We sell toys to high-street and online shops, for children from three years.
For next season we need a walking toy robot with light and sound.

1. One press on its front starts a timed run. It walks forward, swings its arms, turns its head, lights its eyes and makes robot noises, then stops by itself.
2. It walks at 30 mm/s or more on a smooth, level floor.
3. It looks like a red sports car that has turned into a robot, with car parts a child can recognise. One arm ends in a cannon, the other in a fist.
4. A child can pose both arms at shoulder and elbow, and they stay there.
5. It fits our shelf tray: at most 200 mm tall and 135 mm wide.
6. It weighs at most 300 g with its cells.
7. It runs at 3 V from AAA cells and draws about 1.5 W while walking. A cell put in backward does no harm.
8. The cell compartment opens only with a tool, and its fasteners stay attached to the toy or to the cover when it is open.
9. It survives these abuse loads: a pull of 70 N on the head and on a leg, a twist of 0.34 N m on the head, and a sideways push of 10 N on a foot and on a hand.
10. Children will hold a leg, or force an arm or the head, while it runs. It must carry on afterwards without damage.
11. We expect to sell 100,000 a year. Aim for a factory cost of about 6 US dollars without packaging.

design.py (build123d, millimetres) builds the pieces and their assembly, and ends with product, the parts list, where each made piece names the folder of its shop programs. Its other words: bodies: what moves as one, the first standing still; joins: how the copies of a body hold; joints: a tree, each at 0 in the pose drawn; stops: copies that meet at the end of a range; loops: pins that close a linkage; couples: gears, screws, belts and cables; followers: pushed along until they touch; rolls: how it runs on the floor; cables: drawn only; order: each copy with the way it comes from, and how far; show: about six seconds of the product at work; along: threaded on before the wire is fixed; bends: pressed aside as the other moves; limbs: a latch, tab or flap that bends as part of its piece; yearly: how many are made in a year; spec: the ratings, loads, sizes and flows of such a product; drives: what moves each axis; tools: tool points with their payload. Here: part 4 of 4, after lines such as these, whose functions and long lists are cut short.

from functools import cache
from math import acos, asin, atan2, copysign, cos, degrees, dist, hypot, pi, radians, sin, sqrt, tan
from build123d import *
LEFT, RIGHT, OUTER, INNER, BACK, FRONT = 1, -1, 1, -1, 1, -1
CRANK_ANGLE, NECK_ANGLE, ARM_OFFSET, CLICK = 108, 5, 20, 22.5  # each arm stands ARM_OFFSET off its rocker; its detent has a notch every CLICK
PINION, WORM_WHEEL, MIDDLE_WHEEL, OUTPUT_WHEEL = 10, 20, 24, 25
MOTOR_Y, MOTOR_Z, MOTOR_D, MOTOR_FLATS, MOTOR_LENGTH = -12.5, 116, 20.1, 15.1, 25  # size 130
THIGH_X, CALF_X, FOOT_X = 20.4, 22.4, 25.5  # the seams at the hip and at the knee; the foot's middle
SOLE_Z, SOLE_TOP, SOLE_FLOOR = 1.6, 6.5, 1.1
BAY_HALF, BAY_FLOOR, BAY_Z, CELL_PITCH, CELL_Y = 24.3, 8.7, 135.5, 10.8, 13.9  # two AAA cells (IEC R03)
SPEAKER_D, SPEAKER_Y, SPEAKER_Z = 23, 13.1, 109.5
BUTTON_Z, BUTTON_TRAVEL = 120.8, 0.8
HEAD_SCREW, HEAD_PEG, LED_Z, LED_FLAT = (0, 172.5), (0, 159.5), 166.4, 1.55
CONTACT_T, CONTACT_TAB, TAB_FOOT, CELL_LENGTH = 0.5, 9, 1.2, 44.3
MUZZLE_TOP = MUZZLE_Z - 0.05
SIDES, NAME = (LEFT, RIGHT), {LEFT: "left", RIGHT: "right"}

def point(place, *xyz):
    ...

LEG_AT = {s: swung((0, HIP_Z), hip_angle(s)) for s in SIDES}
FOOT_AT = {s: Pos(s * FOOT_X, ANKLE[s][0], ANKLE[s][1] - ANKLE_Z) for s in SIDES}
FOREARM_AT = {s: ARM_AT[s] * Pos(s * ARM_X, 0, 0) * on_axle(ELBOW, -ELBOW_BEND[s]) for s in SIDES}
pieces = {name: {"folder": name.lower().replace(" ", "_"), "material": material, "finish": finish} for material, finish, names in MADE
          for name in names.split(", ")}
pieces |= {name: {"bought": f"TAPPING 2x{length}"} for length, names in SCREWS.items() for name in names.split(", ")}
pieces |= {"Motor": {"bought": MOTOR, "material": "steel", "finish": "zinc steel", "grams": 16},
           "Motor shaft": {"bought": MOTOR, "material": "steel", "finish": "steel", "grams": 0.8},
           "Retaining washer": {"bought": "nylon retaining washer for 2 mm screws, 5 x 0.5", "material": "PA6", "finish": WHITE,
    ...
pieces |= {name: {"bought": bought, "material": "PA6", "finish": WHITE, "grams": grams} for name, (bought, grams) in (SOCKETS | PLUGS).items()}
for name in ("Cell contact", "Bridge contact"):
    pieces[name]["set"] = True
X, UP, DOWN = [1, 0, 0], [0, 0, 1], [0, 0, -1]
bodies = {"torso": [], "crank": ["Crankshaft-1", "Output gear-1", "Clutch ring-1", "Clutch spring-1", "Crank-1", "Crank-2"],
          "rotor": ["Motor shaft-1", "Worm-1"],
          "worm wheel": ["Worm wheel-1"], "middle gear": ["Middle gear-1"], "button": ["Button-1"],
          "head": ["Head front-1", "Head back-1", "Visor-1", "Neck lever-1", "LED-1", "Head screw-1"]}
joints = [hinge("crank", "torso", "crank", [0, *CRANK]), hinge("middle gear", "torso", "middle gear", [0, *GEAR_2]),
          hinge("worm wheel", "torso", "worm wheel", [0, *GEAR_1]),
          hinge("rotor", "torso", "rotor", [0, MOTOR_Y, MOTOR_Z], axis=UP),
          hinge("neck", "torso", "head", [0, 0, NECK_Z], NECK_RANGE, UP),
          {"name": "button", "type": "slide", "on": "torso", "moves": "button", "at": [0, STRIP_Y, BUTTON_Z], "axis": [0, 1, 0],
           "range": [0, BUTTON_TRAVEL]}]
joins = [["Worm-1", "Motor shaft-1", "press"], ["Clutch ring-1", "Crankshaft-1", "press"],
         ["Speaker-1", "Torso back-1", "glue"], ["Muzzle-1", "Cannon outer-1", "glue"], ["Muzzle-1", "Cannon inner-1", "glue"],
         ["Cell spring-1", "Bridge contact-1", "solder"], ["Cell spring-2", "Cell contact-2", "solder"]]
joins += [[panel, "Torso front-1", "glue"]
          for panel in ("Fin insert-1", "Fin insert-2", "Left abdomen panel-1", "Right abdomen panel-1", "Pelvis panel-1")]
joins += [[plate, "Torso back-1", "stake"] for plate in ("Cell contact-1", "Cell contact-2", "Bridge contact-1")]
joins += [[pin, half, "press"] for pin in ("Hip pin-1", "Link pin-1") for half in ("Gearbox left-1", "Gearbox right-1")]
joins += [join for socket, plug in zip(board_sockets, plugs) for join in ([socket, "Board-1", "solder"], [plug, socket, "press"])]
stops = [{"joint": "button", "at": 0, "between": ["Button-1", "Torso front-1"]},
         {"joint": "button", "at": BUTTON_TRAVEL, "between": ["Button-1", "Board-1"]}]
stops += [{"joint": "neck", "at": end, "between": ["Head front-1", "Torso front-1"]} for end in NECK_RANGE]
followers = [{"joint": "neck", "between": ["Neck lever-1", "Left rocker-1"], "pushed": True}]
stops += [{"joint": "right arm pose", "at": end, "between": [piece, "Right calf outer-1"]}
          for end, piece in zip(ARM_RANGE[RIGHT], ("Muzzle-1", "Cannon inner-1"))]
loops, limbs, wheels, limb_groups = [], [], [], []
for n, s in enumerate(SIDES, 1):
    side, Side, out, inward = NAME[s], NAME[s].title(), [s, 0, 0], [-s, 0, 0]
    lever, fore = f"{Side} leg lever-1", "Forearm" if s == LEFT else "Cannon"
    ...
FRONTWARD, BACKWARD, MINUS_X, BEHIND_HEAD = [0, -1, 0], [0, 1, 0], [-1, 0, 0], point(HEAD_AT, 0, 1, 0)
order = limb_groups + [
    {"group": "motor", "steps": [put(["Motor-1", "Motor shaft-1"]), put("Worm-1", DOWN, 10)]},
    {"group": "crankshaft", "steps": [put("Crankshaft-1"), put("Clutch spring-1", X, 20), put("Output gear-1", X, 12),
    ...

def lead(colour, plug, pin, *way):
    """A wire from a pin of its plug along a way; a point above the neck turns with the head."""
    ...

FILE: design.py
# One rail: 3 V from two AAA cells (plug 1) through the resettable fuse F1 and Q3, which blocks reversed cells;
# 0.5 A when walking, 1 A for a moment at the start.
# Motor: transistor Q1, plug 2. Speaker: Q2 and R4, 0.24 A at most, plug 3. LED: the chip through R3, 8 mA, plug 4.
# The button's rubber dome wakes the chip, and its timer stops the run; there is no brake, encoder or stop button.
# Each lead is soldered to its part before that is fitted; those in the back shell are tacked to its sides with hot-melt, which is not drawn
cables = [lead("red", 1, 1, (20.4, -20.6, 131.8), (24, -12, 130.6), (25, -4, 128.6), (24.6, 2, 127.6), (24, 6.6, BAY_Z - CONTACT_TAB)),
          lead("black", 1, 3, (20.4, -20.6, 134), (23.6, -13, 139), (24.6, -6.6, 145), (24.6, 0, 147), (24, 6.6, BAY_Z + CONTACT_TAB)),
          lead("orange", 2, 1, (19.6, -20.6, 138.8), (17.6, -15.4, 141.6), (12.6, MOTOR_Y - 0.4, 143.7), (7.7, MOTOR_Y, 143.6)),
          lead("blue", 2, 2, (19.4, -20.6, 140.4), (14.8, -16, 143.8), (4, -15, 144.9), (-3.4, -13.4, 144.9), (-7.3, MOTOR_Y, 143.6)),
          lead("yellow", 3, 1, (-20.6, -20, 133.2), (-22, -12, 130.6), (-21.6, -8, 121), (-20.4, -4, 115.4), (-20, 6, 112.6),
               (-17.8, 12, 110.2), (-13, 13.6, 110), (-8.4, 14.2, SPEAKER_Z + 1)),
          lead("brown", 3, 3, (-20, -20.2, 132), (-21, -13, 130.2), (-20.8, -9.4, 121), (-20, -4.6, 114.2), (-19.6, 6, 111.4),
               (-17.6, 12, 109), (-13, 13.6, 108.4), (-8.4, 14.2, SPEAKER_Z - 1)),
          lead("green", 4, 1, (-18.8, -21, 140), (-15.6, -12, 143.4), (-10.6, -4.6, 144.8), (-5.6, -1.9, 145.2), (-1.5, -1.6, 146.6),
               (-0.8, -1.6, 151), (-1.8, -1.7, 155.4), (-4.4, 0, 158.6), (-3.6, 4.4, 162.6), (-1.25, 5.6, LED_Z - 0.3)),
          lead("white", 4, 2, (-19.8, -20.4, 138.8), (-16.8, -11, 143), (-11.4, -2, 144.6), (-5.6, 1.7, 145.2), (-1.4, 1.6, 146.6),
               (-0.2, 1.7, 151), (1.6, 2.6, 155.2), (3.8, 4, 160), (1.25, 5.6, LED_Z - 0.3))]

HAND = {LEFT: point(FOREARM_AT[LEFT], 4.5, 0, -44), RIGHT: point(FOREARM_AT[RIGHT], 0, 0, MUZZLE_TOP - 12)}
# A toy's abuse tests: a pull of 70 N on the head and a leg, 0.34 N m on the head, and a child's push of 10 N across a foot and a hand.
loads = [{"on": "Head back-1", "newtons": 70, "way": UP, "at": [0, 1, 170]}, {"joint": "neck", "newton_metres": 0.34},
         {"on": "Left calf outer-1", "newtons": 70, "way": DOWN, "at": point(LEG_AT[LEFT], CALF_X + 3, 0, 24)},
         {"on": "Foot-1", "newtons": 10, "way": X, "at": point(FOOT_AT[LEFT], -14, 0, SOLE_TOP + 2)},
         {"on": "Forearm outer-1", "newtons": 10, "way": X, "at": HAND[LEFT]}]

product = {
    "name": "Walking toy robot with light and sound", "yearly": 100000, "pieces": pieces, "bodies": bodies, "joins": joins,
           "joints": joints, "loops": loops, "stops": stops,
    "couples": [{"follows": "middle gear", "drive": "crank", "ratio": -OUTPUT_WHEEL / PINION,
                 "between": ["Middle gear-1", "Output gear-1"]},
                {"follows": "worm wheel", "drive": "middle gear", "ratio": -MIDDLE_WHEEL / PINION,
                 "between": ["Worm wheel-1", "Middle gear-1"]},
                {"follows": "rotor", "drive": "worm wheel", "ratio": WORM_WHEEL, "between": ["Worm-1", "Worm wheel-1"]}],
    "followers": followers, "limbs": limbs, "bends": [["Rubber dome-1", "Button-1"]],
    "rolls": {"along": FRONTWARD, "wheels": wheels},
    "tools": [{"on": piece, "at": HAND[s], "payload_kg": 0} for s, piece in zip(SIDES, ("Forearm outer-1", "Muzzle-1"))],  # the hands carry nothing
    # 9000 rpm through 120 to 1; the clutch sets the peak.
    "drives": [{"joint": "crank", "by": ["Motor-1", "Motor shaft-1"], "rated": 0.02, "peak": 0.035, "speed": 450}],
    "cables": cables, "order": order,
    "show": [{"move": {"button": BUTTON_TRAVEL}, "seconds": 0.3}, {"move": {"button": 0}, "light": True, "seconds": 0.3},
             {"move": {"crank": 1440, "roll": 136}, "light": True, "seconds": 3.2, "steady": True},
             {"move": {"right arm pose": -3 * CLICK, "left arm pose": -3 * CLICK, "right elbow": -20, "left elbow": 35},
              "seconds": 1.2}, {"move": {"right arm pose": 0, "left arm pose": 0, "right elbow": 0, "left elbow": 0}, "seconds": 1}],
    "spec": {"size": [121, None, 180], "grams": 200, "volts": 3, "watts": 1.5, "loads": loads},
}
